**Small six-axis industrial arm: product brief**

**Who and why**
- A national training agency equips technical colleges with assembly cells, bought by framework tender. Students program the cells, which also do small-batch work.
- College technicians, not our service staff, look after them.

**Volume and money**
- 900 arms a year.
- Factory cost at most €9,000 without the controller. Tooling budget €180,000.

**What it must do**
- Carry 4 kg, with its centre up to 30 mm beyond the tool flange.
- Reach 515 mm from the waist axis to the wrist centre.
- Turn at least 180°/s at waist, shoulder and elbow, and 400°/s at the wrist axes.
- Turn the waist at least ±200°, so that any place on the table is reached without unwinding.
- Repeat a position within 0.05 mm.

**What it must fit**
- Existing tables: four M8 threads on a 160 mm square, bolted from above.
- Space on the table: 230 mm wide, 300 mm long, without mating plugs.
- Tools with the ISO 9409-1-31.5-4-M5 face.
- Mass at most 45 kg, for two people to lift.

**Services**
- Two 4 mm air lines at 5 bar, a 24 V supply and eight signals at the forearm.
- No loose cables or hoses between base and forearm.
- The controller is a separate project.

**Safety and surroundings**
- Every axis holds its load when power fails.
- Mechanical stops at waist, shoulder and elbow catch the loaded arm from full speed.
- Indoors, 5 to 40 °C, with dust and occasional drips. No washdown.

**Service**
- A technician replaces any motor on site within two hours, with hand tools.

**Maker**
- A machine builder. Final assembly has hand tools and a bench press, and no special assembly machines.

The designer's answer:

**1. Turn the brief into joint loads**

The worst pose is the arm stretched out level. The payload's centre is then 515 + 70 + 30 = 615 mm from the shoulder axis, if the flange is 70 mm beyond the wrist centre. Link masses are estimates, to be weighed.

- J2, shoulder: payload 4 × 9.81 × 0.615 = 24 N m, links about 35, together 59 N m.
- J3, elbow: payload 4 × 9.81 × 0.38 = 15 N m, links about 10, together 25 N m.
- J4 and J5: payload 4 × 9.81 × 0.10 = 3.9 N m with the wrist bent square, the wrist itself about 0.5, together 4.4 N m.
- J1, waist: no gravity load. The payload's inertia is 4 × 0.615² = 1.5 kg m².

**2. Choose link lengths that fold**

The upper arm is 235 mm and the forearm 275 mm, with the forearm's axis 50 mm off the elbow axis. The reach is 235 + √(50² + 275²) = 514.5 mm. The offset leaves room for the J4 drive above the elbow joint.

**3. Use reducers without backlash**

One arc minute of play at J2 is 0.17 mm at the flange, over three times the repeatability allowed. That rules out ordinary planetary gearboxes. Every axis ends in a strain wave reducer with its own crossed roller bearing.

| Axis | Motor | Total ratio | Speed at 6,000 rpm | Rated torque | Static need |
|---|---|---|---|---|---|
| J1 | 400 W | 120 | 300°/s | 67 N m | none |
| J2 | 400 W | 160 | 225°/s, rated 210 | 67 N m | 59 |
| J3 | 150 W | 120 | 300°/s | 34 N m | 25 |
| J4 | 100 W | 80 | 450°/s | 8.9 N m | 4.4 |
| J5 | 50 W | 80 | 450°/s | 7.7 N m | 4.4 |
| J6 | 50 W | 50 | 720°/s | 4.8 N m | small |

At J2 the motor gives 1.27 × 160 = 203 N m before losses, so the reducer sets the limit.

**4. Fold the motors beside the joints**

A motor in line behind the J2 reducer would end at least 55 + 108 = 163 mm from the arm's middle plane. Laid across the arm's web and joined by a toothed belt, it stays under covers that reach 88 mm. All six axes use belts, tightened by sliding the motor's plate in slots.

J4's 68 mm motor leaves about 5 mm to the inside of the elbow's cover, too little for a brake behind it. Its brake is a separate flat one in front of the pulley.

**5. Keep the wrist short**

With the J6 motor in the wrist, its rear end on the J5 axis, the flange would be 72 + 33 = 105 mm out instead of 70. The motor therefore sits in the forearm. A belt drives a cross shaft on the J5 axis, and mitre gears turn the corner. The price is that J5's motion also turns J6, which the controller must cancel.

**6. Split the upper arm so that it can be assembled**

The J2 reducer enters the shoulder by 28 mm, but the legs clear the shoulder by only 1.5 mm a side. With the reducer seated on the leg's inner face, a one-piece fork could not be put on. The left leg and web are one casting, which carries both reducers. The right leg is bolted on with two dowels. It carries hollow trunnions in ball bearings, which slide endwise so that the reducers alone locate the joints.

**7. Take wires and hoses through the axes**

J1 and J4 have hollow reducers, lined with acetal tubes of 24 and 15 mm bore. The harness passes J2 and J3 through the trunnions. Nothing electric crosses J5.

Long free loops take up the twist: 240° over 500 mm at J1 and 200° over 410 mm at J4. That is 480 and 488° per metre, against 500 for the hoses.

**8. Stop a waist that turns more than once**

A fixed stop allows less than one turn in all, and the brief asks for 400°. The J1 stop therefore floats. A lug under the shoulder pushes a 10 mm steel ring until its tab meets the end of a track in the waist ring, at ±243°. The range is ±240°. Plastic buffers stand between lug and ring.

J2 and J3 have polyurethane pads of 6.5 kN/mm. With an estimated 18.1 J at J2, a pad yields √(2 × 18.1 / 6.5) = 2.4 mm. That leaves out the rotor, which can use up the 4 mm of pad above the screw head if it is not braked.

**9. Spend the mass where it doesn't move**

The base and waist ring are cast iron. Iron is stiffer and cheaper than aluminium, and the 45 kg limit allows it. The base's walls are mostly 7 to 8 mm. The table's rear bolts fall on the sides of its 160 mm box, so the sides are fluted to let bolt and key pass.

The six moving castings are aluminium A356.

**10. Match the tooling to 900 a year**

- **Iron:** sand cast, which needs only patterns and a core box.
- **Aluminium links:** gravity die cast, then bored. Pressure dies for six links would press hard on the tooling budget at this volume. Draft is mostly 1.1° or more.
- **Side and elbow covers:** moulded ABS. The forearm's outline is the same on both sides, so one mould and one gasket die serve both sides.
- **Plates, brackets and rolled covers:** laser-cut sheet, with no tools of their own.
- **Shafts and trunnions:** turned C45, with ground bearing seats.
- **Shared parts:** J2 and J3 use the same input shaft. J5 and J6 use the same motor and motor plate.

**Bought parts**

- Servo motors with absolute encoders, and brakes
- Reducers, belts, small pulleys and mitre gears
- Bearings, pads, connectors and air fittings

The motors are short build-in types. Their lengths, and the cup reducers' dimensions, must be agreed with suppliers before the castings are released.

**Order of assembly**

1. Screw the waist ring to the base, then fit the J1 reducer, motor, belt and stop ring.
2. Bolt on the shoulder through its open top.
3. Build the upper arm with both reducers on the bench, then bolt it to the shoulder.
4. Add the J2 and J3 motors, the elbow, and the right leg with its trunnions.
5. Fit the J4 drive, then the forearm, whose screws are driven through a port in its fork.
6. Build the wrist on the bench, slide it into the fork, and enter the J5 and J6 cartridges from the sides.
7. Set the gear mesh with shims and check it through the rear port. Then fit the wrist motors and the tool flange.
8. Draw in the harness while base, elbow and covers are open, then close up.

**Check against the brief**

Three changes required below before release are not yet in the model: it still has the J2 pads that can run out, the J2 hose run without a margin and the tight J4 loop.

- **Payload:** met statically on the estimated link masses, with 59 of 67 N m at J2. Cycle rating to be tested.
- **Reach:** met, 514.5 mm, which rounds to 515.
- **Speeds:** met unloaded, 210°/s at the slowest main axis and 450°/s at the slowest wrist axis. Under load to be tested, above all at J4, whose seals and grease take an estimated half of the motor's torque.
- **Waist travel:** met, ±240°.
- **Repeatability:** to be tested.
- **Table bolts:** met, four 9 mm holes on a 160 mm square, open to bolt and key from above.
- **Tool face:** met, with four M5 threads on a 31.5 mm circle, a 40 mm spigot, a 20 mm recess and a 5 mm pin hole. The tool bar comes off to free the ISO face. Its 5 mm locating pin is pressed into the bar and comes off with it. Fixed in the face, the pin would stay 7 mm proud and keep out tools that bring their own.
- **Space on the table:** met, 200 mm wide and 271 mm long over the sockets.
- **Mass:** met, 39 kg.
- **Services:** met. Each air line feeds two outlets, and a 15-pin socket carries 24 V and eight signals. All lines run inside.
- **Holding without power:** every axis has a brake. J4's holds 0.32 × 80 = 25.6 N m before losses. The others are to be tested.
- **Stops:** J1 and J3 to be tested. J2 is missed in the worst case: if its rotor is not braked, the pad is estimated to run out at about 90% of full speed. The joint must be inspected after such a crash. The release must wait for J2 pads that take 1 / 0.9² = 1.23 times the energy plus a margin for the estimate, and for a test of them at full speed; the room for them is to be worked out and may cost some travel.
- **Surroundings:** gaskets, a hood over the shoulder and a raised cable tube serve against dust and drips. These and the temperature range are to be tested.
- **Motor change in two hours:** to be tested. J1 and J4 are the slow ones. J1's motor comes out through the foot, so the arm must leave the table. J4's belt is looped round the harness, so the brake must come off before the belt frees the motor. The other brakes leave with their motors, so the arm can drop. The service instructions therefore have the joint locked first with a steel pin through its 4 mm origin holes (25 / 0.051 = 490 N at J3), or propped where it can't reach them.
- **Cost and tooling:** not costed. Both must be worked out before release, against €9,000 an arm and €180,000 for tools. Gravity dies, the iron base and the shared parts serve them.
- **Hand tools and bench press:** met. Apart from two caps pushed in by hand, all press fits are made on the bench. The rest, such as screws, circlips, belts, glue and soldered wires, needs only hand tools.

**Trade-offs and open points**

- The harness has no plugs between links and is changed whole. It runs through the J1 and J4 belts, so a new belt there means drawing it out.
- At J2 the hoses twist 120° over 240 mm, which is all of their 500° per metre. The J4 loop flexes on about 19 mm radius, where 20 is usual. Both points stay open: before release the J2 run must be lengthened to leave a margin and the J4 loop widened to 20 mm, and both need a life test.

design.py (build123d, millimetres) builds the pieces and their assembly, and ends with product, the parts list, where each made piece names the folder of its shop programs. Its other words: bodies: what moves as one, the first standing still; joins: how the copies of a body hold; joints: a tree, each at 0 in the pose drawn; stops: copies that meet at the end of a range; couples: gears, screws, belts and cables; followers: pushed along until they touch; order: each copy with the way it comes from, and how far; show: about six seconds of the product at work; stands: false if it is held, hung or bolted down; mounted: what a wall, door or bench holds; pushed: stays until it is moved on; yearly: how many are made in a year; spec: the ratings, loads, sizes and flows of such a product; drives: what moves each axis; tools: tool points with their payload; unit: two parts of one bought reducer or screw; harnesses: wires and cables with their ends, holds and runs, cut to length. Part 1 of 5:

FILE: design.py
"""Six-axis industrial arm: 515 mm reach, 4 kg payload.

Each link is drawn in its own frame: x forward, y to the robot's left, z up.
An outline is a list of corner circles (u, v, radius), counter-clockwise; a negative radius is a hollow corner.
Across x, (u, v) are (y, z); across y they are (x, z); across z they are (x, y).
"""
import math
from collections import namedtuple
from functools import cache

from build123d import *


# ---------------------------------------------------------------- axes
J2_HEIGHT, UPPER_ARM, ELBOW_OFFSET, FOREARM, WRIST = 350, 235, 50, 275, 70
POSE = {"J1": -32, "J2": 41.5, "J3": 99.5, "J4": 0, "J5": 39, "J6": -35}
RANGES = {"J1": (-240, 240), "J2": (-120, 120), "J3": (0, 160), "J4": (-200, 200), "J5": (-120, 120), "J6": (-360, 360)}
# Each range is that of the axis alone; the controller also keeps the forearm and the tool off the other links.
# It folds J3 past 145 only with J4 at 0 or 180, where the forearm's flat face and not its cover is toward the upper arm.
# At these angles a pin passes through a reamed hole of one link into its mate in the next, to set the encoders
ORIGIN = {"J1": 45, "J2": 0, "J3": 90, "J4": 0, "J5": 0, "J6": 0}
ORIGIN_PIN, MARK_D, MARK_DEEP = 4, 3, 3  # the drilled match marks set an axis by eye

# ---------------------------------------------------------------- shop standards
DRAFT = math.tan(math.radians(1.1))
SHUT_OFF = math.tan(math.radians(4))  # where a mould's core shuts on its cavity
LEAD_IN = 0.5
TIGHT, JOURNAL, SLIP = 0.01, 0.006, 0.04  # press fit, light press fit of small ball bearings, slip fit
TRUNNION_FIT, END_FLOAT = 0.02, 0.3  # support bearings: grip of the inner ring, room for the outer one to slide
SHAFT_FLOAT = 0.2  # between an input shaft's shoulder and its pilot bearing
PITCH = {3: 0.5, 4: 0.7, 5: 0.8, 6: 1}
CLEAR = {3: 3.4, 4: 4.5, 5: 5.5, 6: 6.6, 8: 9}
CAP_HEAD = {3: (5.5, 3, 2.5), 4: (7, 4, 3), 5: (8.5, 5, 4), 6: (10, 6, 5)}  # ISO 4762: across, high, key
BUTTON_HEAD = {3: (5.7, 1.65, 2), 4: (7.6, 2.2, 2.5), 5: (9.5, 2.75, 3)}  # ISO 7380
GASKET, GASKET_GAP = 1, 0.8  # free and squeezed
CENTRE = [(0, 0)]
UP, DOWN = (Align.CENTER, Align.CENTER, Align.MIN), (Align.CENTER, Align.CENTER, Align.MAX)

# Machined features. way: the side that the tool comes from; level: the face's place along that axis.
Holes = namedtuple("Holes", "kind way level points d depth swing", defaults=[(0, 0, 0)])  # drill, tap, ream, sink, recess or seat
Flat = namedtuple("Flat", "way level corners height")  # all metal inside the outline goes, up to this height over the level
Turned = namedtuple("Turned", "outside inside cuts chamfer grooves", defaults=[(), (), 0.4, ()])  # (diameter, z), rising; grooves: (diameter, from, to)
Plate = namedtuple("Plate", "corners way level thick holes slots cuts", defaults=[(), ()])  # holes: (points, d); slots: (points, width, angle)


def ring_of(pcd, count, start=0, about=(0, 0)):
    turns = [math.radians(start + 360 * k / count) for k in range(count)]
    return [(about[0] + pcd / 2 * math.cos(t), about[1] + pcd / 2 * math.sin(t)) for t in turns]


def grid(us, vs):
    return [(u, v) for u in us for v in vs]


def oblong(u0, u1, v0, v1, r=0):
    return [(u0 + r, v0 + r, r), (u1 - r, v0 + r, r), (u1 - r, v1 - r, r), (u0 + r, v1 - r, r)]


def sector(inner, outer, middle, half, corner, root=0, aside=0, proud=0.05):
    """A piece of a ring; its flanks lie on two rays, or aside of them. With a root radius it is a lobe on the full inner circle."""
    def on_flank(side, r, radius):
        return (*ring_of(2 * r, 1, middle + side * (half + math.degrees(math.asin((aside - radius) / r))))[0], radius)

    first, last = ([on_flank(side, inner + (root or corner) + 0.05, -root or corner), on_flank(side, outer - corner + proud, corner)] for side in (-1, 1))
    return [*first, (0, 0, outer), *last[::-1], (0, 0, inner if root else -inner)]


def tangents(corners):
    """The outward angle of the straight that leaves each corner."""
    return [math.atan2(b[1] - a[1], b[0] - a[0]) - math.acos((a[2] - b[2]) / math.dist(a[:2], b[:2])) for a, b in zip(corners, corners[1:] + corners[:1])]


# ---------------------------------------------------------------- bought units
# The motors are the short build-in types that a servo maker makes for its own arms: standard flanges, keyed stub shafts.
Motor = namedtuple("Motor", "watts torque side pilot pcd screw shaft reach stator brake encoder grams")
MOTOR_400 = Motor(400, 1.27, 60, 50, 70, 5, 14, 18, 62, 28, 18, 1600)
MOTOR_150 = Motor(150, 0.48, 40, 30, 46, 4, 8, 18, 68, 24, 16, 800)
MOTOR_100 = Motor(100, 0.32, 40, 30, 46, 4, 8, 25, 52, 0, 16, 480)
MOTOR_50 = Motor(50, 0.16, 40, 30, 46, 4, 8, 15, 36, 23, 13, 500)
MOTOR_FLANGE, MOTOR_PILOT, KEY_END, LONG_KEY, SOCKET_PROUD = 5, 2.5, 1, 18, 3
MOTOR_SOCKETS = {"Micro-Fit 2x3": (10.2, 7.2, 6.2), "JST GH 6": (9.1, 4.5, 3.2)}  # power and brake; encoder
# The elbow is too short for a brake behind J4's motor. A flat one stands on two posts in front of the pulley, on the same key.
BRAKE_D, BRAKE_LENGTH, BRAKE_FLANGE, BRAKE_HUB, BRAKE_DISC, BRAKE_SOCKET = 38, 14, 2.5, (14, 0, 6), (26, 2.8, 4.8), (6.1, 4.8, 4.7)
BRAKE_SCREWS = ring_of(MOTOR_100.pcd, 2, 135)

Hollow = namedtuple("Hollow", "size ratio torque od flange pcd screw body depth out length bore shaft out_d out_pcd in_d in_pcd grams")
HOLLOW_25 = Hollow(25, 100, 67, 115, 9, 102, 4, 90, 27.5, 21, 55.5, 29, 35, 76, 57, 42, 35.5, (1428, 420, 200))
HOLLOW_17 = Hollow(17, 50, 16, 84, 7, 74, 3, 64, 28.5, 20, 56.5, 19, 24, 54, 40, 32, 25.5, (680, 200, 120))
HOLLOW_SCREWS, INPUT_SCREWS, OUTPUT_START = 12, 6, 15
OUTPUT_PROUD, PILOT_DEEP = 3, 2.5  # each output is a spigot, h7 in an H7 seat of its link
OUTPUT_DOWELS = {4: 12, 3: 8}  # diameter and length: a diamond pin between two of the output's screws clocks the link
# A diamond pin's round half is pressed in. The other half bears on two lands only, which stand across the line to the spigot,
# so it clocks the link and leaves their distance free.
DIAMOND_LAND, DIAMOND_FLANK = 0.3, 30  # width of a land as a share of the diameter; angle of the flanks to the line between the lands

Cup = namedtuple("Cup", "size od length nose teeth_d teeth_w pcd count screw out_d disc out_pcd out_count out_screw hub bore pilot grams")
CUP_25 = Cup(25, 85, 37, 3, 63.5, 10, 75, 12, 4, 60, 11, 42, 8, 6, (-12, -1), 11, ("688", -32.5), (760, 350, 126))
CUP_20 = Cup(20, 70, 34, 3, 50.8, 7.5, 62, 12, 3, 48, 9, 29, 8, 5, (-12, -1), 11, ("688", -32.5), (430, 170, 84))
CUP_14 = Cup(14, 55, 26, 2, 35.6, 6, 49, 6, 3, 38, 7.5, 29.5, 4, 4, (-11.5, -4.5), 6, ("684", -24.5), (220, 80, 30))
# Keys to DIN 6885 A, by shaft: width, length, depth in the shaft. Servo motors come with a 3 mm key on their 8 mm shaft.
KEYS = {14: (5, 10, 3), 11: (4, 10, 2.5), 10: (3, 10, 1.8), 8: (3, 10, 1.8), 6: (2, 6, 1.2)}
# Circlips to DIN 471, by shaft. land: what is left of the shaft's seat beyond the groove.
Circlip = namedtuple("Circlip", "groove width land thick lug back hole ear gap grams")
CIRCLIPS = {11: Circlip(10.5, 1.1, 2, 1, 3.3, 1.8, 1.5, 3.2, 3, 0.41), 6: Circlip(5.7, 0.8, 1.2, 0.7, 2.7, 1.3, 1.2, 2.4, 1.5, 0.14)}
O_RINGS = {25: (66, 1), 20: (54, 1), 14: (39, 1), "J1": (38, 2), "J4": (27, 2)}  # bore and cord: cup units, cable tubes

FITTING_HIGH, HAND_SOCKET_IN = 16.7, 5
SOCKET_PINS = ring_of(19.2, 18) + ring_of(12.8, 12) + ring_of(6.4, 6) + CENTRE
JACK_POST = (3, 5, 4, 5)  # D-sub screw lock, sized like a standoff
STANDOFFS = {3: (3, 10, 6, 5.5), 4: (4, 30, 8, 7), 5: (5, 30, 8, 8), "brake": (4, 15, 6, 7)}  # thread, length, stud, across flats
CLINCH_HOLE, SPRING_WASHER = 4.2, 0.9
BEARINGS = {"684": (4, 9, 4), "686": (6, 13, 5), "688": (8, 16, 5), "6800": (10, 19, 5), "6806": (30, 42, 7), "6810": (50, 65, 7)}

Tooth = namedtuple("Tooth", "pitch width back land half groove depth face flange")
HTD_5M = Tooth(5, 9, 1.17, 0.57, [(0.58, 1.94), (1.07, 1.61), (1.44, 0.97), (1.55, 0)], 3.2, 2.2, 10.5, 1.2)
HTD_3M = Tooth(3, 6, 0.8, 0.38, [(0.35, 1.15), (0.65, 0.94), (0.88, 0.55), (0.95, 0)], 2, 1.3, 7, 0.8)
Belt = namedtuple("Belt", "tooth driver driven length")
BELTS = {"J1": Belt(HTD_5M, 30, 36, 300), "J2": Belt(HTD_5M, 24, 24, 315), "J3": Belt(HTD_5M, 20, 24, 285),
         "J4": Belt(HTD_5M, 20, 32, 245), "J5": Belt(HTD_3M, 24, 24, 246), "J6": Belt(HTD_3M, 24, 24, 330)}
Pulley = namedtuple("Pulley", "tooth teeth bore hub screw flanged", defaults=[True])  # a belt slides on over the driven pulley, which has no flanges
J1_PULLEY, J2_PULLEY, ARM_PULLEY = Pulley(HTD_5M, 30, 14, 7.5, 4), Pulley(HTD_5M, 24, 14, 0, 4), Pulley(HTD_5M, 24, 10, 0, 4, False)
SMALL_PULLEY, WRIST_MOTOR_PULLEY, WRIST_PULLEY = Pulley(HTD_5M, 20, 8, 0, 4), Pulley(HTD_3M, 24, 8, 0, 3), Pulley(HTD_3M, 24, 6, 0, 3, False)
BELT_TRAVEL = 2  # slots in the motor plates


def bearing_seat(number):
    """Diameter and depth of an outer ring's bore. Support bearings slide, so the reducer alone locates a joint; the others are pressed against a lip."""
    _, od, width = BEARINGS[number]
    return (od, width + END_FLOAT) if od > 25 else (round(od - JOURNAL, 3), width)


def output_dowel(unit, way, level):
    """The reamed hole in a link that takes half of the dowel."""
    return Holes("ream", way, level, ring_of(unit.out_pcd, 1), unit.screw, OUTPUT_DOWELS[unit.screw] / 2)


def belt_lie(belt):
    """Pitch radii, slope of the runs, and the centre distance at which the belt is taut."""
    r1, r2 = (n * belt.tooth.pitch / (2 * math.pi) for n in (belt.driver, belt.driven))
    slope = 0
    for _ in range(8):
        centres = (belt.length - r1 * (math.pi + 2 * slope) - r2 * (math.pi - 2 * slope)) / (2 * math.cos(slope))
        slope = math.asin((r1 - r2) / centres)
    return r1, r2, slope, centres


def motor_axis(joint, angle, about=(0, 0)):
    return ring_of(2 * belt_lie(BELTS[joint])[3], 1, angle, about)[0]


# ---------------------------------------------------------------- base
BASE_HALF, BASE_REAR, BASE_WALL, BOX_TOP = 80, -150, 8, 180
BASE_PLAN = [(4, 0, BASE_HALF), (BASE_REAR + 24, BASE_HALF - 25, 25), (BASE_REAR + 24, 25 - BASE_HALF, 25)]  # rear box
FOOT_HALF, FOOT_HEIGHT, FOOT_REAR = 100, 22, -161
BOLT_HALF = 80  # M8 on a 160 square
FOOT_BOLTS = grid((-BOLT_HALF, BOLT_HALF), (-BOLT_HALF, BOLT_HALF))
BOLT_SEAT, BOLT_SEAT_D = 18.5, 18  # spot faces for M8x35 with washers
FLUTE_HALF, FLUTE_FLOOR, FLUTE_WALL = 12, 67, 7  # the box's sides are fluted to the top, for the rear bolts and their key
BOLT_FLUTE = oblong(-BOLT_HALF - FLUTE_HALF, -BOLT_HALF + FLUTE_HALF, FOOT_HEIGHT - 2, BOX_TOP + 10, 2)
COLLAR_R, COLLAR_LOW, COLLAR_TOP, RING_SPIGOT = 95, 157, 189, 140
RING_SCREWS, RING_SINK_D = ring_of(164, 8), 10.5
BOTTOM_LEVEL, BOTTOM_THICK = 8, 5
BOTTOM_SCREWS = [(82, 0), (-146, 0), *grid((-118, 0), (-78, 78))]
BOTTOM_BAY = [(23 - BOLT_HALF, BASE_HALF - 8, 8), (-BOLT_HALF, BOLT_HALF, -15), (-23 - BOLT_HALF, BASE_HALF - 8, 8)]  # the foot bears round each rear bolt
BOTTOM_EDGE = [BASE_PLAN[0], *BOTTOM_BAY, *BASE_PLAN[1:], *[(x, -y, r) for x, y, r in BOTTOM_BAY[::-1]]]
BRIDGE_X, BRIDGE_BRACKET = -118, 35  # a bar across the open foot carries the tie at which the J1 loop starts
BRIDGE_LEVEL, BRIDGE_THICK, BRIDGE_EDGE, BRIDGE_SCREWS = 15, 4, oblong(-9, 9, -71, 71, 4), grid([0], (-64, 64))
PANEL_LEVEL, PANEL_THICK = -149, 5
PANEL, PANEL_WINDOW = oblong(-58, 58, 42, 146, 5), oblong(-46, 46, 54, 134, 8)
PANEL_SCREWS = grid((-50, 50), (48, 140))
POWER_SOCKET, SIGNAL_SOCKET = (-30, 112), (30, 112)  # 20 between coupling rings of 40
EARTH_FACE, EARTH_BOSS, EARTH_BOSS_THICK = -142, oblong(19, 50, 51, 69, 4), 12  # cast in a corner of the rear window
EARTH_SCREWS, PANEL_EARTH = [(26, 62), (39, 62)], [(0, 116)]  # in the iron: from the socket, and on to the links; in the plate
SOCKET_D, SOCKET_FLANGE, SOCKET_PCD, SOCKET_IN = 27, 35, 38, 9
AIR_INLETS, UNION_D, UNION_IN = [(-26, 72), (-2, 72)], 12, 14
LOCK_WASHER, EARTH_LUG = 0.5, 0.8
LID_LEVEL, LID_THICK = 81, 1.5
LID, LID_WINDOW = oblong(-68, 22, 40, 150, 5), oblong(-60, 14, 49, 141, 3)
LID_SCREWS = [corner[:2] for corner in LID]
BOARD_AT, BOARD_SIZE, BOARD_THICK, BOARD_POST = (-23, 95), (88, 72), 1.6, 10  # it stands on end
BOARD_SCREWS = grid((-39.5, 39.5), (-31.5, 31.5))
CELL_ROWS, CELL_SPAN = (-26.4, -8.8, 8.8, 26.4), 52  # four AA holders
HOLDER_PEGS = [(23.25 * s, row - 6 * s) for row in CELL_ROWS for s in (1, -1)]
SHIELD_FROM, SHIELD_SPAN, SHIELD_THICK, SHIELD_Z = -115, 70, 1.5, (28, 196)
SHIELD_STEP = (-63, 159)  # angle and height at which it narrows under the collar
SIDE_FRAME, SIDE_WINDOW = oblong(-44, 47, 10, COLLAR_LOW + 6, 3), oblong(-30, 33, 46, 140, 6)
SHIELD_SCREWS = [(-59, 170), (-106, 170), (-72, 36), (-106, 36)]  # angle and height
BASE_CUTS = [
    Flat("-z", 0, oblong(FOOT_REAR - 10, FOOT_HALF + 10, -FOOT_HALF - 10, FOOT_HALF + 10), 4),
    Flat("-z", BOTTOM_LEVEL, [(u, v, r + 4) for u, v, r in BOTTOM_EDGE], BOTTOM_LEVEL),
    Flat("-z", BRIDGE_LEVEL, [(BRIDGE_X + u, v, r + 3) for u, v, r in BRIDGE_EDGE], BRIDGE_LEVEL - BOTTOM_LEVEL),
    Holes("tap", "-z", BRIDGE_LEVEL, [(BRIDGE_X, v) for _, v in BRIDGE_SCREWS], 4, 9),
    Holes("tap", "-z", BOTTOM_LEVEL, BOTTOM_SCREWS, 4, 8.5),
    Holes("drill", "-z", 0, FOOT_BOLTS, CLEAR[8], FOOT_HEIGHT),
    Flat("+z", COLLAR_TOP, [(0, 0, COLLAR_R + 5)], 4),
    Holes("seat", "+z", COLLAR_TOP, CENTRE, RING_SPIGOT, 19),
    Holes("tap", "+z", COLLAR_TOP, RING_SCREWS, 5, 10),
    Holes("sink", "+z", FOOT_HEIGHT, FOOT_BOLTS, BOLT_SEAT_D, FOOT_HEIGHT - BOLT_SEAT),
    Flat("-x", PANEL_LEVEL, oblong(-70, 70, 36, 152, 10), 4),
    Holes("tap", "-x", PANEL_LEVEL, PANEL_SCREWS, 4, 9),
    Flat("-x", EARTH_FACE, oblong(14, 48, 52, 74, 4), EARTH_FACE - PANEL_LEVEL),
    Holes("tap", "-x", EARTH_FACE, EARTH_SCREWS, 4, 7),
    Flat("+y", LID_LEVEL, [(u, v, r + 5) for u, v, r in LID], 3),
    Holes("tap", "+y", LID_LEVEL, LID_SCREWS, 3, 12),
    *[Holes("tap", "+x", COLLAR_R, [(0, z)], 4, 8, (0, 0, a)) for a, z in SHIELD_SCREWS],
]

J1_FACE, TURNTABLE = 218, 222  # the reducer's output face, and the underside of the shoulder's foot
J1_SEAT = J1_FACE - HOLLOW_25.out
RING_LOW, RING_FLANGE, RING_STEP_R, RING_TOP = 176, 196, 72, 220.5
RING_OUTSIDE = [(RING_SPIGOT - 0.06, RING_LOW), (RING_SPIGOT - 0.06, COLLAR_TOP), (2 * COLLAR_R, COLLAR_TOP), (2 * COLLAR_R, RING_FLANGE - 1.5),
                (2 * COLLAR_R - 3, RING_FLANGE), (2 * RING_STEP_R, RING_FLANGE), (2 * RING_STEP_R, RING_TOP - 3), (2 * RING_STEP_R - 6, RING_TOP)]
J1_BOLTS = ring_of(HOLLOW_25.pcd, HOLLOW_SCREWS)
J1_POSTS, POST_LENGTH = [ring_of(120, 1, a)[0] for a in (105, 138, 222, 255)], 30
J1_MOTOR, MOTOR_PLATE_THICK = motor_axis("J1", 180), 5
J1_PLATE = RING_LOW - POST_LENGTH - MOTOR_PLATE_THICK
J1_PLATE_EDGE = [(*J1_POSTS[0], 8), (-94, 28, 6), (-94, -28, 6), (*J1_POSTS[3], 8), (0, 0, -30)]
J1_ORIGIN_PCD = 131

# J1 turns more than once, so its stop floats. A lug cast under the shoulder has a buffer on each flank, which picks up the ring's dog
# and carries the ring along until its tab meets an end of the track in the waist ring, 3 degrees past the range.
# Lug and dog press the buffer between parallel faces, and the thrust goes straight through dog and tab into the iron.
STOP_OD, STOP_BORE, STOP_THICK, STOP_PLAY, STOP_BEYOND = 120, 109.4, 10, 0.25, 3
DOG_TIP, TAB_TIP, STOP_BOSS_R, STOP_LUG_R, BUFFER_WIDE, BUFFER_LONG = 45.5, 64, 41.5, 54, 8, 34
BUFFER_FROM_LUG, BUFFER_FROM_DOG, TAB_HALF = 32, 38, 18  # degrees, middle to middle
STOP_SWING = RANGES["J1"][1] + STOP_BEYOND - (180 - BUFFER_FROM_LUG - BUFFER_FROM_DOG)
STOP_LUG_END = TURNTABLE - STOP_THICK
STOP_LEVEL = STOP_LUG_END - 0.5
STOP_RING_EDGE = sector(STOP_OD / 2 - STOP_PLAY, TAB_TIP, 180, TAB_HALF, 0.5, root=0.2)
STOP_RING_BORE = sector(DOG_TIP, STOP_BORE / 2, 0, 180 - BUFFER_FROM_DOG, 0.5, root=0.5, aside=BUFFER_LONG / 2)
STOP_TRACK = sector(STOP_BORE / 2, TAB_TIP + STOP_PLAY, 180, STOP_SWING + TAB_HALF, 2, proud=1)
STOP_BOSS = sector(STOP_BOSS_R, STOP_LUG_R, 0, BUFFER_FROM_LUG, 0.5, root=5, aside=-BUFFER_LONG / 2)
BUFFER_EDGE = sector(STOP_LUG_R - BUFFER_WIDE, STOP_LUG_R, 90, 0, 0.8, aside=BUFFER_LONG / 2)
RING_INSIDE = [(HOLLOW_25.body, RING_LOW), (HOLLOW_25.body, J1_SEAT), (HOLLOW_25.od + 1, J1_SEAT), (HOLLOW_25.od + 1, STOP_LEVEL), (STOP_OD, STOP_LEVEL), (STOP_OD, RING_TOP)]
RING_CUTS = [
    Flat("+z", STOP_LEVEL, STOP_TRACK, RING_TOP - STOP_LEVEL),
    Holes("sink", "+z", RING_FLANGE, RING_SCREWS, RING_SINK_D, 3),
    Holes("drill", "+z", RING_FLANGE - 3, RING_SCREWS, CLEAR[5], 4),
    Holes("tap", "+z", J1_SEAT, J1_BOLTS, 4, 9),
    Holes("ream", "+z", RING_TOP, ring_of(J1_ORIGIN_PCD, 1), ORIGIN_PIN, 8),
    Holes("sink", "+z", RING_TOP, ring_of(2 * RING_STEP_R - 3, 1, -19), 6, 4),  # match notch
    Holes("tap", "-z", RING_LOW, J1_POSTS, 5, 10),
]

# ---------------------------------------------------------------- shoulder
HEAD_R, SHOULDER_HALF, HEAD_LEFT, CHEEK, TURNTABLE_R, TURNTABLE_TOP = 48, 43, 23, 46, 62, 231
J2_AXIS = [(0, J2_HEIGHT)]
SHOULDER_SIDE = [(35, 228, 4), (78.5, 280, -40), (0, J2_HEIGHT, HEAD_R), (-65, 284, -30), (-37.5, 228, 4)]
SHOULDER_LEDGE = [(34.5, 228, 4), (32, 279, 6), (-24, 279, 6), (-35.5, 228, 4)]
COLUMN_PLAN, COLUMN_BLEND = [(35, -39.7, 3), (35.8, 0, 3), (35, 39.7, 3), (-35.5, 39.7, 3), (-37.2, 0, 3), (-36.4, -39.7, 3)], 5
NECK_FRONT, NECK_REAR = 30.5, -27
PAD_D, PAD_THICK, PAD_FOOT, J2_PAD_Y = 20, 12, 4, 33.5
TURNTABLE_LUGS, LUG_R, LUG_SPAN = (-46, 134), 70, 48
SHOULDER_ROOM, SHOULDER_WALL = -36, 11
SHOULDER_FLOOR, TUBE_WEIR = 228.5, 4  # the cable tube stands over the floor, so that nothing runs down it
J2_FACE, ARM_INNER, UNIT_SEAT = 18, 47.5, 55
J1_OUT_BOLTS = ring_of(HOLLOW_25.out_pcd, HOLLOW_SCREWS, OUTPUT_START)
J2_OUT_BOLTS = ring_of(CUP_25.out_pcd, CUP_25.out_count, 0, J2_AXIS[0])
J1_TUBE_SEAT, TUBE_SEAT_DEEP, TUBE_STEP, TUBE_GAP = 42, 5, 3, 1.5
BRACKET_PITCH, BRACKET_WIDE, BRACKET_FOOT, BRACKET_THICK, CLINCHED_THICK, TONGUE, NOTCH = 30, 38, 8, 1, 1.5, 11, 3.5
BRACKET_HOOK, BRACKET_LOW, BRACKET_TIE = 35, 10, {90: -0.5, -90: 16}
SHOULDER_BRACKET_Z = 254
HOOD_Y, HOOD_FRONT, HOOD_SCREW, HOOD_THICK, HOOD_SKIRT = (-39, 45), 30, 37, 1.2, 44
HOOD_STEP = 19  # over the head the hood roofs the driver's holes too; down the back it narrows to pass the J2 pad
BLANKED_THREADS = [*[Holes("tap", way, s * SHOULDER_HALF, [(-8, 241), (-27, 241)], 4, deep) for way, s, deep in (("+y", 1, 7.5), ("-y", -1, 9))],
                   Holes("tap", "+x", 38.9, [(2, 247)], 4, 7.5)]  # for transport brackets
LEDGE_CORNER, LEDGE_BACK = SHOULDER_LEDGE[2], math.degrees(tangents(SHOULDER_LEDGE)[2])  # the ledge's back lies square to the web that meets it
J2_PAD_THREADS = [Holes("tap", "+x", NECK_FRONT + 0.1, [(J2_PAD_Y, 295)], 4, 7.5),
                  Holes("tap", "+x", LEDGE_CORNER[2] - 0.5, [(J2_PAD_Y, 11)], 4, 7.5, Pos(LEDGE_CORNER[0], 0, LEDGE_CORNER[1]) * Rot(0, -LEDGE_BACK, 0))]
J2_ORIGIN_LUG = ring_of(120, 1, 250)  # on the upper arm
DRIVER_WAYS = [(x, y) for x, y in J1_OUT_BOLTS if abs(y - J2_FACE) < 5]  # two J1 screws lie under the rim of the J2 seat
SHOULDER_EARTH = Holes("tap", "-x", 26, [(-28, 284)], 4, 6.5)
J1_DOWEL = output_dowel(HOLLOW_25, "-z", J1_FACE)
SHOULDER_CUTS = [
    Flat("-z", STOP_LUG_END, [(0, 0, 85)], 4),
    Holes("recess", "-z", STOP_LUG_END, CENTRE, 2 * DOG_TIP, J1_FACE - PILOT_DEEP - STOP_LUG_END),
    Holes("seat", "-z", J1_FACE - PILOT_DEEP, CENTRE, HOLLOW_25.out_d, PILOT_DEEP),
    Holes("seat", "-z", J1_FACE, CENTRE, J1_TUBE_SEAT, TUBE_SEAT_DEEP),
    Holes("recess", "-z", J1_FACE + TUBE_SEAT_DEEP, CENTRE, J1_TUBE_SEAT - TUBE_STEP, 8),
    Holes("drill", "-z", J1_FACE, J1_OUT_BOLTS, CLEAR[4], 12),
    J1_DOWEL,
    Holes("ream", "-z", TURNTABLE, ring_of(J1_ORIGIN_PCD, 1, -ORIGIN["J1"]), ORIGIN_PIN, 10),
    Holes("drill", "-z", TURNTABLE, [(58, 0)], MARK_D, 10),
    Flat("+y", CHEEK, [(0, J2_HEIGHT, 52)], 3),
    Holes("recess", "+y", CHEEK, J2_AXIS, CUP_25.od + 2, CHEEK - J2_FACE - 2),
    Holes("seat", "+y", J2_FACE + 2, J2_AXIS, CUP_25.out_d, 2),
    *[Flat("+y", J2_FACE, oblong(x - 4.5, x + 4.5, J2_HEIGHT - 37, J2_HEIGHT + 37, 4.2), 2) for x, _ in DRIVER_WAYS],
    Holes("drill", "+y", J2_FACE, J2_OUT_BOLTS, CLEAR[6], 9),
    Holes("ream", "+y", SHOULDER_HALF - 0.5, [(x, z + J2_HEIGHT) for x, z in J2_ORIGIN_LUG], ORIGIN_PIN, 8),
    Flat("-y", -CHEEK, [(0, J2_HEIGHT, 45)], 3),
    Holes("seat", "-y", -CHEEK, J2_AXIS, *bearing_seat("6810")),
    Holes("recess", "-y", 7 - CHEEK, J2_AXIS, 60, CHEEK - 7 + SHOULDER_WALL),
    Holes("drill", "-y", -SHOULDER_HALF, grid((-BRACKET_PITCH / 2, BRACKET_PITCH / 2), [SHOULDER_BRACKET_Z]), CLEAR[3], 7.5),
    Holes("sink", "+z", J2_HEIGHT + HEAD_R, [p for p in J1_OUT_BOLTS if p[1] > 15], 8, 16),  # for the driver
    *BLANKED_THREADS, *J2_PAD_THREADS, SHOULDER_EARTH,
]

# ---------------------------------------------------------------- upper arm, origin on J2
J3_AXIS = [(0, UPPER_ARM)]
LEFT_LEG = [(0, 0, 54), (46, 171, -20), (0, UPPER_ARM, 47), (-37, 165, 30), (-17, 50, 50)]
RIGHT_LEG = [(0, 0, 54), (84.5, 183, -60), (0, UPPER_ARM, 28), (-42, 189.5, -16), (-55, 161.5, 12), (-17, 50, 50)]
WEB = [(36.5, 74.5, 4), (17, 167.5, 8), (-31, 167.5, 8), (-55, 160.5, 11), (-58, 95, 6), (-26.5, 65, 4), (18, 65, 4)]
WEB_CORNERS = [[(16, 65, 0), (28, 65, 0), (28, 77, 0)], [(-38, 65, 0), (-26, 65, 0), (-26, 71, 0), (-31, 76, 0), (-38, 76, 0)]]  # metal beside the J2 motor
ORIGIN_LUG, ORIGIN_LUG_THICK = ring_of(102, 1, 135, J3_AXIS[0]), 8
LEG_WALL, LEG_RIM, LEFT_FLOOR, RIGHT_FLOOR, BOSS_R = 4.5, 74, 63, -54, 5
ARM_COVER_TOP, ARM_COVER_CROWN, ARM_COVER_EDGE, COVER_WALL = 88, 4500, 6, 2.5
LEFT_COVER_SCREWS = [(12, 274), (-60, 116), (27, 134), (10, -47)]
RIGHT_COVER_SCREWS = [(-60, 108), (-20, 192), (27, 130), (38.5, 58), (-10, -47)]
J2_MOTOR, J3_MOTOR = motor_axis("J2", 93), motor_axis("J3", 260, J3_AXIS[0])
MOTOR_WAY = [(-30.5, 72, 6), (20.5, 72, 6), (20.5, 123, 6), (10.5, 133, -4), (2.5, 166.5, 3.5), (-33, 166.5, 3.5),
             (-42.5, 160, -6), (-53, 148, 6), (-53, 108, 6), (-42.5, 96, -6)]
LEFT_FLOOR_EDGE = [(0, 0, 42), (31, 74, 6), (20.5, 122, 6), (27, 141, -6), (15, 164, 6), (30, 180, -12), (0, UPPER_ARM, 35), (-48, 166, 6), (-48, 72, 6)]
RIGHT_FLOOR_EDGE = [(0, 0, 39), (50, 50, -20), (30.5, 76, 6), (27, 127, -6), (15, 166, 6), (30, 192, -12), (0, UPPER_ARM, 23.3),
                    (-25, 196, -11), (-25, 181.5, -11), (-49, 163, 6), (-49, 86, 6)]
PLUG_WINDOW = [(-30, 86, 8), (14, 86, 8), (-2, 154.5, 8), (-30, 154.5, 8)]
J2_PLATE_SCREWS, J3_PLATE_SCREWS = [(31.5, 75), (-45, 76), (-45, 94)], [(14, 141), (14, 160), (-46, 162)]
J2_PLATE_EDGE = [(31.5, 73, 4.5), (21, 122, 4.5), (-33, 123, 4), (-47, 96, 4), (-47, 72, 4)]
J3_PLATE_EDGE = [(15, 133, 4), (15, 165, 4), (-48, 165, 4), (-48, 158, 4), (-33, 133, 4)]
WEB_SCREWS, WEB_DOWELS = [(-50, 93), (-50, 163), (15, 163), (15, 141), (32, 76)], [(-42.5, 85), (15, 152)]
WEB_DOWEL_LINE = math.degrees(math.atan2(WEB_DOWELS[1][1] - WEB_DOWELS[0][1], WEB_DOWELS[1][0] - WEB_DOWELS[0][0]))
DOWEL_SLOT = [(x, z, 2) for x, z in ring_of(1.5, 2, WEB_DOWEL_LINE, WEB_DOWELS[1])]  # the right leg's second dowel hole is a slot toward the first
J2_BOLTS, J3_BOLTS = ring_of(CUP_25.pcd, CUP_25.count), ring_of(CUP_20.pcd, CUP_20.count, 0, J3_AXIS[0])
J2_TRUNNION_D, J3_TRUNNION_D, TRUNNION_FLANGE = 54, 33, 3
J2_TRUNNION_SCREWS, J3_TRUNNION_SCREWS = ring_of(65, 6), ring_of(40, 4, 45)
LEG_BRACKETS = [(-8, 58), (-8, 166)]
LEG_BRACKET_SCREWS = [(x + s * BRACKET_PITCH / 2, z) for x, z in LEG_BRACKETS for s in (-1, 1)]
FOLD_TILT = 180 - RANGES["J3"][1]  # the folded forearm meets its pad squarely
J3_PAD_THREADS = [Holes("tap", "+z", 165.3, [(-50, 33)], 4, 7.5), Holes("tap", "+x", 70.2, [(-14, 121)], 4, 7.5, (0, -FOLD_TILT, 0))]  # stretched and folded
J3_PAD_SEATS = [[seat._replace(kind="recess", level=seat.level + PAD_THICK, d=PAD_D + 2, depth=PAD_THICK), seat] for seat in J3_PAD_THREADS]
ARM_BEARING = 1.25  # from the reducer's face to the input bearing, whose seat is open to the reducer and has a lip outboard
ARM_NIPPLES = [(0, -27), (0, UPPER_ARM + 24.5)]
ARM_CUTS = [
    Flat("-y", -ARM_INNER, oblong(-75, 50, 40, 185), 3),
    Holes("tap", "-y", -ARM_INNER, WEB_SCREWS, 4, 11),
    Holes("ream", "-y", -ARM_INNER, WEB_DOWELS, 4, 6),
    Holes("seat", "-y", ARM_INNER, CENTRE, CUP_25.od, UNIT_SEAT - ARM_INNER),
    Holes("seat", "-y", ARM_INNER, J3_AXIS, CUP_20.od, UNIT_SEAT - ARM_INNER),
    Holes("seat", "-y", UNIT_SEAT, CENTRE + J3_AXIS, bearing_seat("6800")[0], ARM_BEARING + 5),
    Flat("+y", LEG_RIM, [(u, v, r + 3) for u, v, r in LEFT_LEG], 3),
    Flat("+y", LEFT_FLOOR, LEFT_FLOOR_EDGE, LEG_RIM - LEFT_FLOOR),
    Holes("recess", "+y", LEFT_FLOOR, CENTRE + J3_AXIS, 16, 4),
    Holes("drill", "+y", LEFT_FLOOR, J2_BOLTS, CLEAR[4], 8),
    Holes("drill", "+y", LEFT_FLOOR, J3_BOLTS, CLEAR[3], 8),
    Holes("tap", "+y", LEFT_FLOOR, J2_PLATE_SCREWS + J3_PLATE_SCREWS + ARM_NIPPLES, 4, 9.5),
    Holes("tap", "+y", LEG_RIM, LEFT_COVER_SCREWS, 3, 8),
    Holes("ream", "-y", ARM_INNER, J2_ORIGIN_LUG + ORIGIN_LUG, ORIGIN_PIN, ORIGIN_LUG_THICK + 0.5),
    *J3_PAD_SEATS[0],
]
LEG_EARTH = Holes("tap", "-y", RIGHT_FLOOR, [(21, 58)], 4, 8)
LEG_CUTS = [
    Flat("+y", -ARM_INNER, [(u, v, r + 3) for u, v, r in RIGHT_LEG], 3),
    Holes("ream", "+y", -ARM_INNER, WEB_DOWELS[:1], 4, 9),
    Flat("+y", RIGHT_FLOOR - 0.5, DOWEL_SLOT, 0.5 - RIGHT_FLOOR - ARM_INNER),
    Flat("-y", -LEG_RIM, [(u, v, r + 3) for u, v, r in RIGHT_LEG], 3),
    Flat("-y", RIGHT_FLOOR, RIGHT_FLOOR_EDGE, LEG_RIM + RIGHT_FLOOR),
    Flat("-y", 0.5 - ARM_INNER, PLUG_WINDOW, 7),
    Holes("seat", "-y", RIGHT_FLOOR, CENTRE, J2_TRUNNION_D, 7),
    Holes("seat", "-y", RIGHT_FLOOR, J3_AXIS, J3_TRUNNION_D, 7),
    Holes("drill", "-y", RIGHT_FLOOR, WEB_SCREWS, CLEAR[4], 7),
    Holes("tap", "-y", RIGHT_FLOOR, J2_TRUNNION_SCREWS, 4, 8),
    Holes("tap", "-y", RIGHT_FLOOR, [(x, z + UPPER_ARM) for x, z in J3_TRUNNION_SCREWS] + LEG_BRACKET_SCREWS, 3, 8),
    Holes("tap", "-y", -LEG_RIM, RIGHT_COVER_SCREWS, 3, 8),
    LEG_EARTH,
]

# ---------------------------------------------------------------- elbow, origin on J4 over J3
ELBOW_REAR, ELBOW_FRONT, ELBOW_TOP, LUG = -56, 70, 48, 42
ELBOW_J3 = [(0, -ELBOW_OFFSET)]
ELBOW_SIDE = [(0, -ELBOW_OFFSET, LUG), (48.5, -52.5, -6), (69, -43.5, 3), (69, ELBOW_TOP - 3, 3), (-51.5, ELBOW_TOP - 6, 6), (-47.5, -22, 10)]
J3_FACE, ELBOW_WALL, J4_SEAT, BULKHEAD = 21, 14, 63, 51
SEAM, LIP, SHELF = -27, -37, -20.5
BOX_REAR, BOX_OUT, BOX_EDGE = -58.5, -79, 3.5
BOX_SIDE = [(BOX_REAR + 10, -10, 10), *oblong(BOX_REAR, 56, -20, ELBOW_TOP, 6)[1:]]
BOX_LEDGE = ELBOW_TOP - COVER_WALL - 0.2
BOX_SCREW_Y, BOX_SLOT_HALF = -31, 2.1
BOX_TOP_SCREWS, BOX_REAR_SCREW = grid((-44, 62), [BOX_SCREW_Y]), (BOX_SCREW_Y, -9)
BOX_TAB, BOX_TAB_END = oblong(44, ELBOW_FRONT - 0.5, BOX_LEDGE - 0.3, ELBOW_TOP - 0.1, 0.8), -44  # for the front screw
BOX_RIM, BOX_SLOT_END, BOX_BACK_END = -CHEEK - 0.3, BOX_SCREW_Y - 1.8, -14
BACK_PLATE, BACK_THICK = oblong(-26.5, 43, -22, 43, 4), 1.5
BACK_WINDOW = [(-12, -8, 5), (17, -8, 5), (27.5, 36.5, 4), (-12, 35.5, 5)]  # the wall beside it takes the J3 pad
BACK_SCREWS = [(-22, -17), (-22, 36), (37, 18), (37, 36)]
ELBOW_BRACKET, BACK_WALL = (0, -17), 6  # inside the back wall, under the window, where the J4 loop starts
ELBOW_EARTH = ring_of(75, 1, 75)  # on the bulkhead
J3_ORIGIN, J4_ORIGIN = [(x, z - UPPER_ARM - ELBOW_OFFSET) for x, z in ORIGIN_LUG], [(28, 37)]  # J4's pin goes in through the back window
J3_OUT_BOLTS = ring_of(CUP_20.out_pcd, CUP_20.out_count, 0, ELBOW_J3[0])
J4_BOLTS = ring_of(HOLLOW_17.pcd, HOLLOW_SCREWS)
J4_POSTS = [ring_of(75, 1, 105)[0], (-27, 36), (-40, -15)]
J4_MOTOR, J4_PLATE_THICK = motor_axis("J4", 163), 4
J4_PLATE = BULKHEAD - POST_LENGTH - J4_PLATE_THICK
J4_PLATE_EDGE = [(-8, 36, 4.5), (-70.5, 36, 4), (-70.5, 0.5, 4), (-50, -12.5, -4), (-40.5, -15, 4.7), (-12, -17.7, 2), (0, 0, -17)]  # it keeps the harness off belt and pulley
ELBOW_THREADS = [Holes("tap", way, s * (CHEEK - 0.5), [(58, -26)], 4, 7.5) for way, s in (("+y", 1), ("-y", -1))]  # for transport brackets
ELBOW_CUTS = [
    Flat("+y", CHEEK, [(0, -ELBOW_OFFSET, LUG + 3)], 3),
    Holes("recess", "+y", CHEEK, ELBOW_J3, CUP_20.od + 2, CHEEK - J3_FACE - 2),
    Holes("seat", "+y", J3_FACE + 2, ELBOW_J3, CUP_20.out_d, 2),
    Holes("drill", "+y", J3_FACE, J3_OUT_BOLTS, CLEAR[5], 9),
    Holes("ream", "+y", CHEEK - 0.5, J3_ORIGIN, ORIGIN_PIN, 7),
    Flat("-y", -CHEEK, [(0, -ELBOW_OFFSET, 33)], 3),
    Holes("seat", "-y", -CHEEK, ELBOW_J3, *bearing_seat("6806")),
    Holes("recess", "-y", 7 - CHEEK, ELBOW_J3, 38, CHEEK - 7 + ELBOW_WALL),
    Flat("+x", ELBOW_FRONT, oblong(-52, 52, -52, 54), 3),
    Holes("recess", "+x", ELBOW_FRONT, CENTRE, HOLLOW_17.od + 1, ELBOW_FRONT - J4_SEAT),
    Holes("seat", "+x", J4_SEAT, CENTRE, HOLLOW_17.body, 30),
    Holes("recess", "+x", J4_SEAT - 30, CENTRE, 55, 12),
    Holes("tap", "+x", J4_SEAT, J4_BOLTS, 3, 8),
    Holes("sink", "+x", ELBOW_FRONT, J4_POSTS[2:], 5, ELBOW_FRONT - J4_SEAT),
    Holes("tap", "+x", ELBOW_FRONT, J4_POSTS + ELBOW_EARTH, 4, 21),
    Holes("ream", "+x", ELBOW_FRONT, J4_ORIGIN, ORIGIN_PIN, ELBOW_FRONT - BULKHEAD + 1),
    Flat("-x", ELBOW_REAR, oblong(-52, 52, -36, 54), 3),
    Holes("tap", "-x", ELBOW_REAR, [*BACK_SCREWS, BOX_REAR_SCREW, *ring_of(BRACKET_PITCH, 2, 0, ELBOW_BRACKET)], 3, 7.5),
    Flat("+z", BOX_LEDGE, oblong(-70, 84, -60, SEAM + 0.3, 6), 3),
    Holes("tap", "+z", BOX_LEDGE, BOX_TOP_SCREWS, 3, 7),
    Holes("drill", "+z", ELBOW_TOP, [(60, 21), (66, 26), (60, -16)], MARK_D, MARK_DEEP),
    *ELBOW_THREADS,
]

# ---------------------------------------------------------------- forearm, origin at the wrist centre
FORE_REAR, FORE_TOP, FORK_R, FORE_RIM, FORK_GAP, CROTCH_HALF, CROTCH_FACE = -203, 48, 42, 44, 32, 26, -55
FORE_SIDE = [(0, 0, FORK_R), (-66, FORE_TOP - 40, 40), (FORE_REAR + 8, FORE_TOP - 8, 8), (FORE_REAR + 8, 8 - FORE_TOP, 8), (-66, 40 - FORE_TOP, 40)]
CROTCH = [(60, -60, 3), (60, 60, 3), (-73, 60, 3), (CROTCH_FACE - 3, 24, -3), (CROTCH_FACE - 3, -24, -3), (-73, -60, 3)]
FORK_STEP = [(60, -60, 3), (60, 60, 3), (-55.5, 60, 3), (-53, 20, -3), (-53, -20, -3), (-55.5, -60, 3)]
J4_FACE = J4_SEAT + HOLLOW_17.out - FOREARM
FORE_WALL, FORE_ROOF, FORE_FLOOR, J5_SEAT = J4_FACE + 7, 42, 37, 41.5
FORE_WINDOW = [(FORE_WALL + 1.5, 1.5 - FORE_ROOF, 1.5), (-78, 4 - FORE_ROOF, 4), (-66, -20, 5), (-66, 20, 5), (-78, FORE_ROOF - 4, 4), (FORE_WALL + 1.5, FORE_ROOF - 1.5, 1.5)]
FORE_COVER_TOP, FORE_COVER_WALL, FORE_COVER_EDGE = 56, 2, 6
FORE_COVER_SCREWS = [(-193, 37), (-193, -37), (-40, 37), (-40, -37)]
OUTLET_X, OUTLET_WINDOW = -176.5, oblong(-184, -169, -27, 27, 5)
J5_MOTOR, J6_MOTOR = motor_axis("J5", 180), motor_axis("J6", 180)
WRIST_PLATE, WRIST_PLATE_SCREWS = oblong(-20, 20, -40.5, 40.5, 10), grid((-9, 9), (-36, 36))
J4_OUT_BOLTS, J4_TUBE_SEAT = ring_of(HOLLOW_17.out_pcd, HOLLOW_SCREWS, OUTPUT_START), 31
J5_CAP_SCREWS, J5_BOLTS = ring_of(65, 6, 30), ring_of(CUP_14.pcd, CUP_14.count)
EYE_RECESS, EYE_WALL = 74, 3  # in the boss of each fork eye; the left one centres the J5 bearing cap
J4_SCREW_SEAT, DRIVER_PORT = J4_FACE + 8, 47  # the J4 screws are driven through a capped port in the crotch
FORE_BACK_FACE = Flat("+x", J4_SCREW_SEAT, [(0, 0, 23.2)], 3)  # under their heads
J4_DOWEL = output_dowel(HOLLOW_17, "-x", J4_FACE)
J5_ORIGIN, J5_STOP = [(33.5, 0)], [(-54, -12, 1), (-47, -5, 1), (-47, 5, 1), (-54, 12, 1)]
FORE_MARKS = [Holes("drill", "+z", FORE_TOP, [(-197, -23)], MARK_D, MARK_DEEP),
              *[Holes("drill", "+x", FORK_R - 0.5, [(y, 0)], d, 2, (0, -a, 0)) for y, a, d in ((36, 0, MARK_D), (-34.2, 61, 2))]]
SLEEVE_D, SLEEVE_SCREWS = 43, ring_of(52, 4, 45)
FORE_BRACKET_X, FORE_BRACKET_SINK = -179, 3
FORE_BRACKET_SCREWS = grid([FORE_BRACKET_X], (-BRACKET_PITCH / 2, BRACKET_PITCH / 2))
BAND_Y, BAND_THICK, BAND_SPAN, BAND_TAIL, BAND_SCREWS = (-43.5, -36.5), 0.8, 84, 10, (66, 56, -6, -56, -66)

FORE_CUTS = [
    *[cut for way, s, motor in (("+y", 1, J5_MOTOR), ("-y", -1, J6_MOTOR)) for cut in (
        Flat(way, s * FORE_RIM, [(u, v, r + 5) for u, v, r in FORE_SIDE], 3),
        Flat(way, s * FORE_FLOOR, [(motor[0] + u, v, r + 1.2) for u, v, r in WRIST_PLATE], FORE_RIM - FORE_FLOOR),
        Holes("recess", way, s * FORE_RIM, CENTRE, EYE_RECESS, FORE_RIM - J5_SEAT),
        Holes("seat", way, s * J5_SEAT, CENTRE, CUP_14.od if s > 0 else SLEEVE_D, 10.5),
        Holes("tap", way, s * J5_SEAT, J5_CAP_SCREWS if s > 0 else SLEEVE_SCREWS, 3, 6.5),
        Holes("tap", way, s * FORE_FLOOR, [(motor[0] + u, v) for u, v in WRIST_PLATE_SCREWS], 3, 7),
        Holes("tap", way, s * FORE_RIM, FORE_COVER_SCREWS, 3, 7.5))],
    Flat("-x", FORE_REAR, oblong(-52, 52, -54, 54), 3),
    Holes("recess", "-x", FORE_REAR, CENTRE, 82, 2),
    Holes("recess", "-x", FORE_REAR + 2, CENTRE, HOLLOW_17.body + 2, J4_FACE - PILOT_DEEP - FORE_REAR - 2),
    Holes("seat", "-x", J4_FACE - PILOT_DEEP, CENTRE, HOLLOW_17.out_d, PILOT_DEEP),
    Holes("seat", "-x", J4_FACE, CENTRE, J4_TUBE_SEAT, TUBE_SEAT_DEEP),
    Holes("recess", "-x", J4_FACE + TUBE_SEAT_DEEP, CENTRE, J4_TUBE_SEAT - TUBE_STEP, 5),
    Holes("drill", "-x", J4_FACE, J4_OUT_BOLTS, CLEAR[3], J4_SCREW_SEAT - J4_FACE + 0.5),
    J4_DOWEL,
    Holes("sink", "+z", FORE_TOP, FORE_BRACKET_SCREWS, 9, FORE_BRACKET_SINK),
    Holes("drill", "+z", FORE_TOP - FORE_BRACKET_SINK, FORE_BRACKET_SCREWS, CLEAR[3], 4),
    Holes("tap", "+z", FORE_TOP, grid([-63], (-31, 31)), 3, 6),  # for the user's tube clips
    Holes("sink", "+z", FORK_R + 1, [(-9, sum(BAND_Y) / 2)], 6, 3),  # to lift the band by its end
    Holes("recess", "+x", CROTCH_FACE + 1, CENTRE, DRIVER_PORT, 10),
    Holes("ream", "-x", FORE_REAR, J4_ORIGIN, ORIGIN_PIN, 6),
    Holes("ream", "-y", -J5_SEAT, J5_ORIGIN, ORIGIN_PIN, J5_SEAT - FORK_GAP + 0.5),
    *FORE_MARKS,
]

# ---------------------------------------------------------------- wrist, x along J6
DISC_R, DISC_IN, DISC_OUT, BARREL_R = 42, 24, 31, 32
NOSE_R, NOSE_FLAT, NOSE_FROM, NOSE_END, PAD_TOP = 36, 34, 35, 54, 36
J5_FACE, J6_FACE = J5_SEAT - CUP_14.length, 63
J6_SEAT = J6_FACE - CUP_14.length
J5_OUT_BOLTS, J6_BOLTS = ring_of(CUP_14.out_pcd, CUP_14.out_count, 45), ring_of(CUP_14.pcd, CUP_14.count, 30)
WRIST_COVER_HALF, WRIST_COVER_THICK, WRIST_COVER_END, WRIST_COVER_SCREWS = 16, 1, 9, grid([4], (-11.5, 11.5))
WRIST_BORDER_HALF, WRIST_BORDER_HIGH = 20.5, 0.8  # the cover lies on a raised border
WRIST_NIPPLES, GEAR_PORT = [(30, 4.5), (14, -8)], 20  # one greases the J6 reducer, one the mitre gears
WRIST_CUTS = [
    Flat("+y", DISC_OUT, oblong(-48, 62, -48, 48), 6),
    Holes("recess", "+y", DISC_OUT, CENTRE, CUP_14.od + 1, DISC_OUT - J5_FACE - 1),
    Holes("seat", "+y", J5_FACE + 1, CENTRE, CUP_14.out_d, 1),
    Holes("drill", "+y", J5_FACE, J5_OUT_BOLTS, CLEAR[4], 6),
    Flat("-y", -DISC_OUT, oblong(-48, 62, -48, 48), 6),
    Holes("seat", "-y", -DISC_OUT, CENTRE, *bearing_seat("6806")),
    Holes("recess", "-y", -DISC_IN, CENTRE, 38, DISC_IN + J5_FACE - 5),
    Flat("+x", NOSE_END, [(0, 0, NOSE_R + 4)], 3),
    Holes("seat", "+x", NOSE_END, CENTRE, CUP_14.od, NOSE_END - J6_SEAT),
    Holes("seat", "+x", J6_SEAT, CENTRE, bearing_seat("686")[0], 16),
    Holes("drill", "+x", J6_SEAT - 16, CENTRE, 11, 4),
    Holes("tap", "+x", J6_SEAT, J6_BOLTS, 3, 9.5),
    Holes("tap", "-z", -BARREL_R, WRIST_NIPPLES, 4, 5),
    Holes("drill", "-z", -BARREL_R, WRIST_NIPPLES, 3.3, 29),
    Holes("drill", "-x", -BARREL_R, CENTRE, GEAR_PORT, 17),  # to set the gears
    Holes("tap", "+z", PAD_TOP, grid((18, 28), (-12, 12)), 3, 6),  # for the user's valves and clips
    Holes("tap", "+z", BARREL_R, WRIST_COVER_SCREWS, 3, 6),
    Holes("drill", "+z", DISC_R, [(8, 27.5)], MARK_D, MARK_DEEP + 1),
    Holes("ream", "-y", -DISC_OUT, J5_ORIGIN, ORIGIN_PIN, 7),
    Holes("tap", "-z", -BARREL_R, WRIST_COVER_SCREWS, 3, 6),
]
GEAR_MODULE, GEAR_TEETH, GEAR_FACE, GEAR_BACK, GEAR_HUB = 1, 18, 4, 17, 14  # mitre gears

# Tool flange to ISO 9409-1-31.5-4-M5, its face on z = 0
FLANGE_D, FLANGE_PCD, FLANGE_RECESS, FLANGE_THICK = 40, 31.5, 20, WRIST - J6_FACE
TOOL_SCREWS, TOOL_DOWEL = ring_of(FLANGE_PCD, 4, 45), ring_of(FLANGE_PCD, 1)
FLANGE_SCREWS = ring_of(CUP_14.out_pcd, CUP_14.out_count)[1:]
FLANGE_CUTS = [Holes("sink", "+z", 0, FLANGE_SCREWS, 7.5, 4.2), Holes("drill", "+z", -4.2, FLANGE_SCREWS, CLEAR[4], 3),
               Holes("tap", "+z", 0, TOOL_SCREWS, 5, FLANGE_THICK + 2), Holes("ream", "+z", 0, TOOL_DOWEL, 5, FLANGE_THICK + 1)]
BAR_EDGE, BAR_Z = [(0, 0, 27), (-38, 36, -18), (-57, 15, 3), (-57, -15, 3), (-38, -36, -18)], (-2.5, 7.5)
J6_ORIGIN = ring_of(CUP_14.pcd, 1, 180)  # through the dowelled tool bar into the nose ring
BAR_CUTS = [Holes("seat", "-z", BAR_Z[0], CENTRE, FLANGE_D, -BAR_Z[0]), Holes("drill", "-z", 0, TOOL_SCREWS, CLEAR[5], 8),
            Holes("ream", "-z", 0, TOOL_DOWEL, 5, 8.5), Holes("drill", "-z", BAR_Z[0], grid((-53, -40), (-9, 9)), CLEAR[6], 10.5),
            Holes("ream", "-z", BAR_Z[0], J6_ORIGIN, ORIGIN_PIN, 10.5)]

# ---------------------------------------------------------------- moulded side covers
Cover = namedtuple("Cover", "corners inset seat top crown edge wall screws well window")
WELL_R, WINDOW_FLARE = 3.2, 0.15
LEFT_COVER = Cover(LEFT_LEG, 0.5, LEG_RIM, ARM_COVER_TOP, ARM_COVER_CROWN, ARM_COVER_EDGE, COVER_WALL, LEFT_COVER_SCREWS, LEG_RIM + 4, None)
RIGHT_COVER = Cover(RIGHT_LEG, 0.5, -LEG_RIM, -ARM_COVER_TOP, ARM_COVER_CROWN, ARM_COVER_EDGE, COVER_WALL, RIGHT_COVER_SCREWS, -LEG_RIM - 4, None)
FORE_COVER = Cover(FORE_SIDE, 0.85, FORE_RIM, FORE_COVER_TOP, 0, FORE_COVER_EDGE, FORE_COVER_WALL, FORE_COVER_SCREWS, FORE_RIM + 6, OUTLET_WINDOW)

# ---------------------------------------------------------------- bent sheet pieces
Strip = namedtuple("Strip", "way span thick start heading moves cuts neck", defaults=[None])  # neck: after this length it has this width
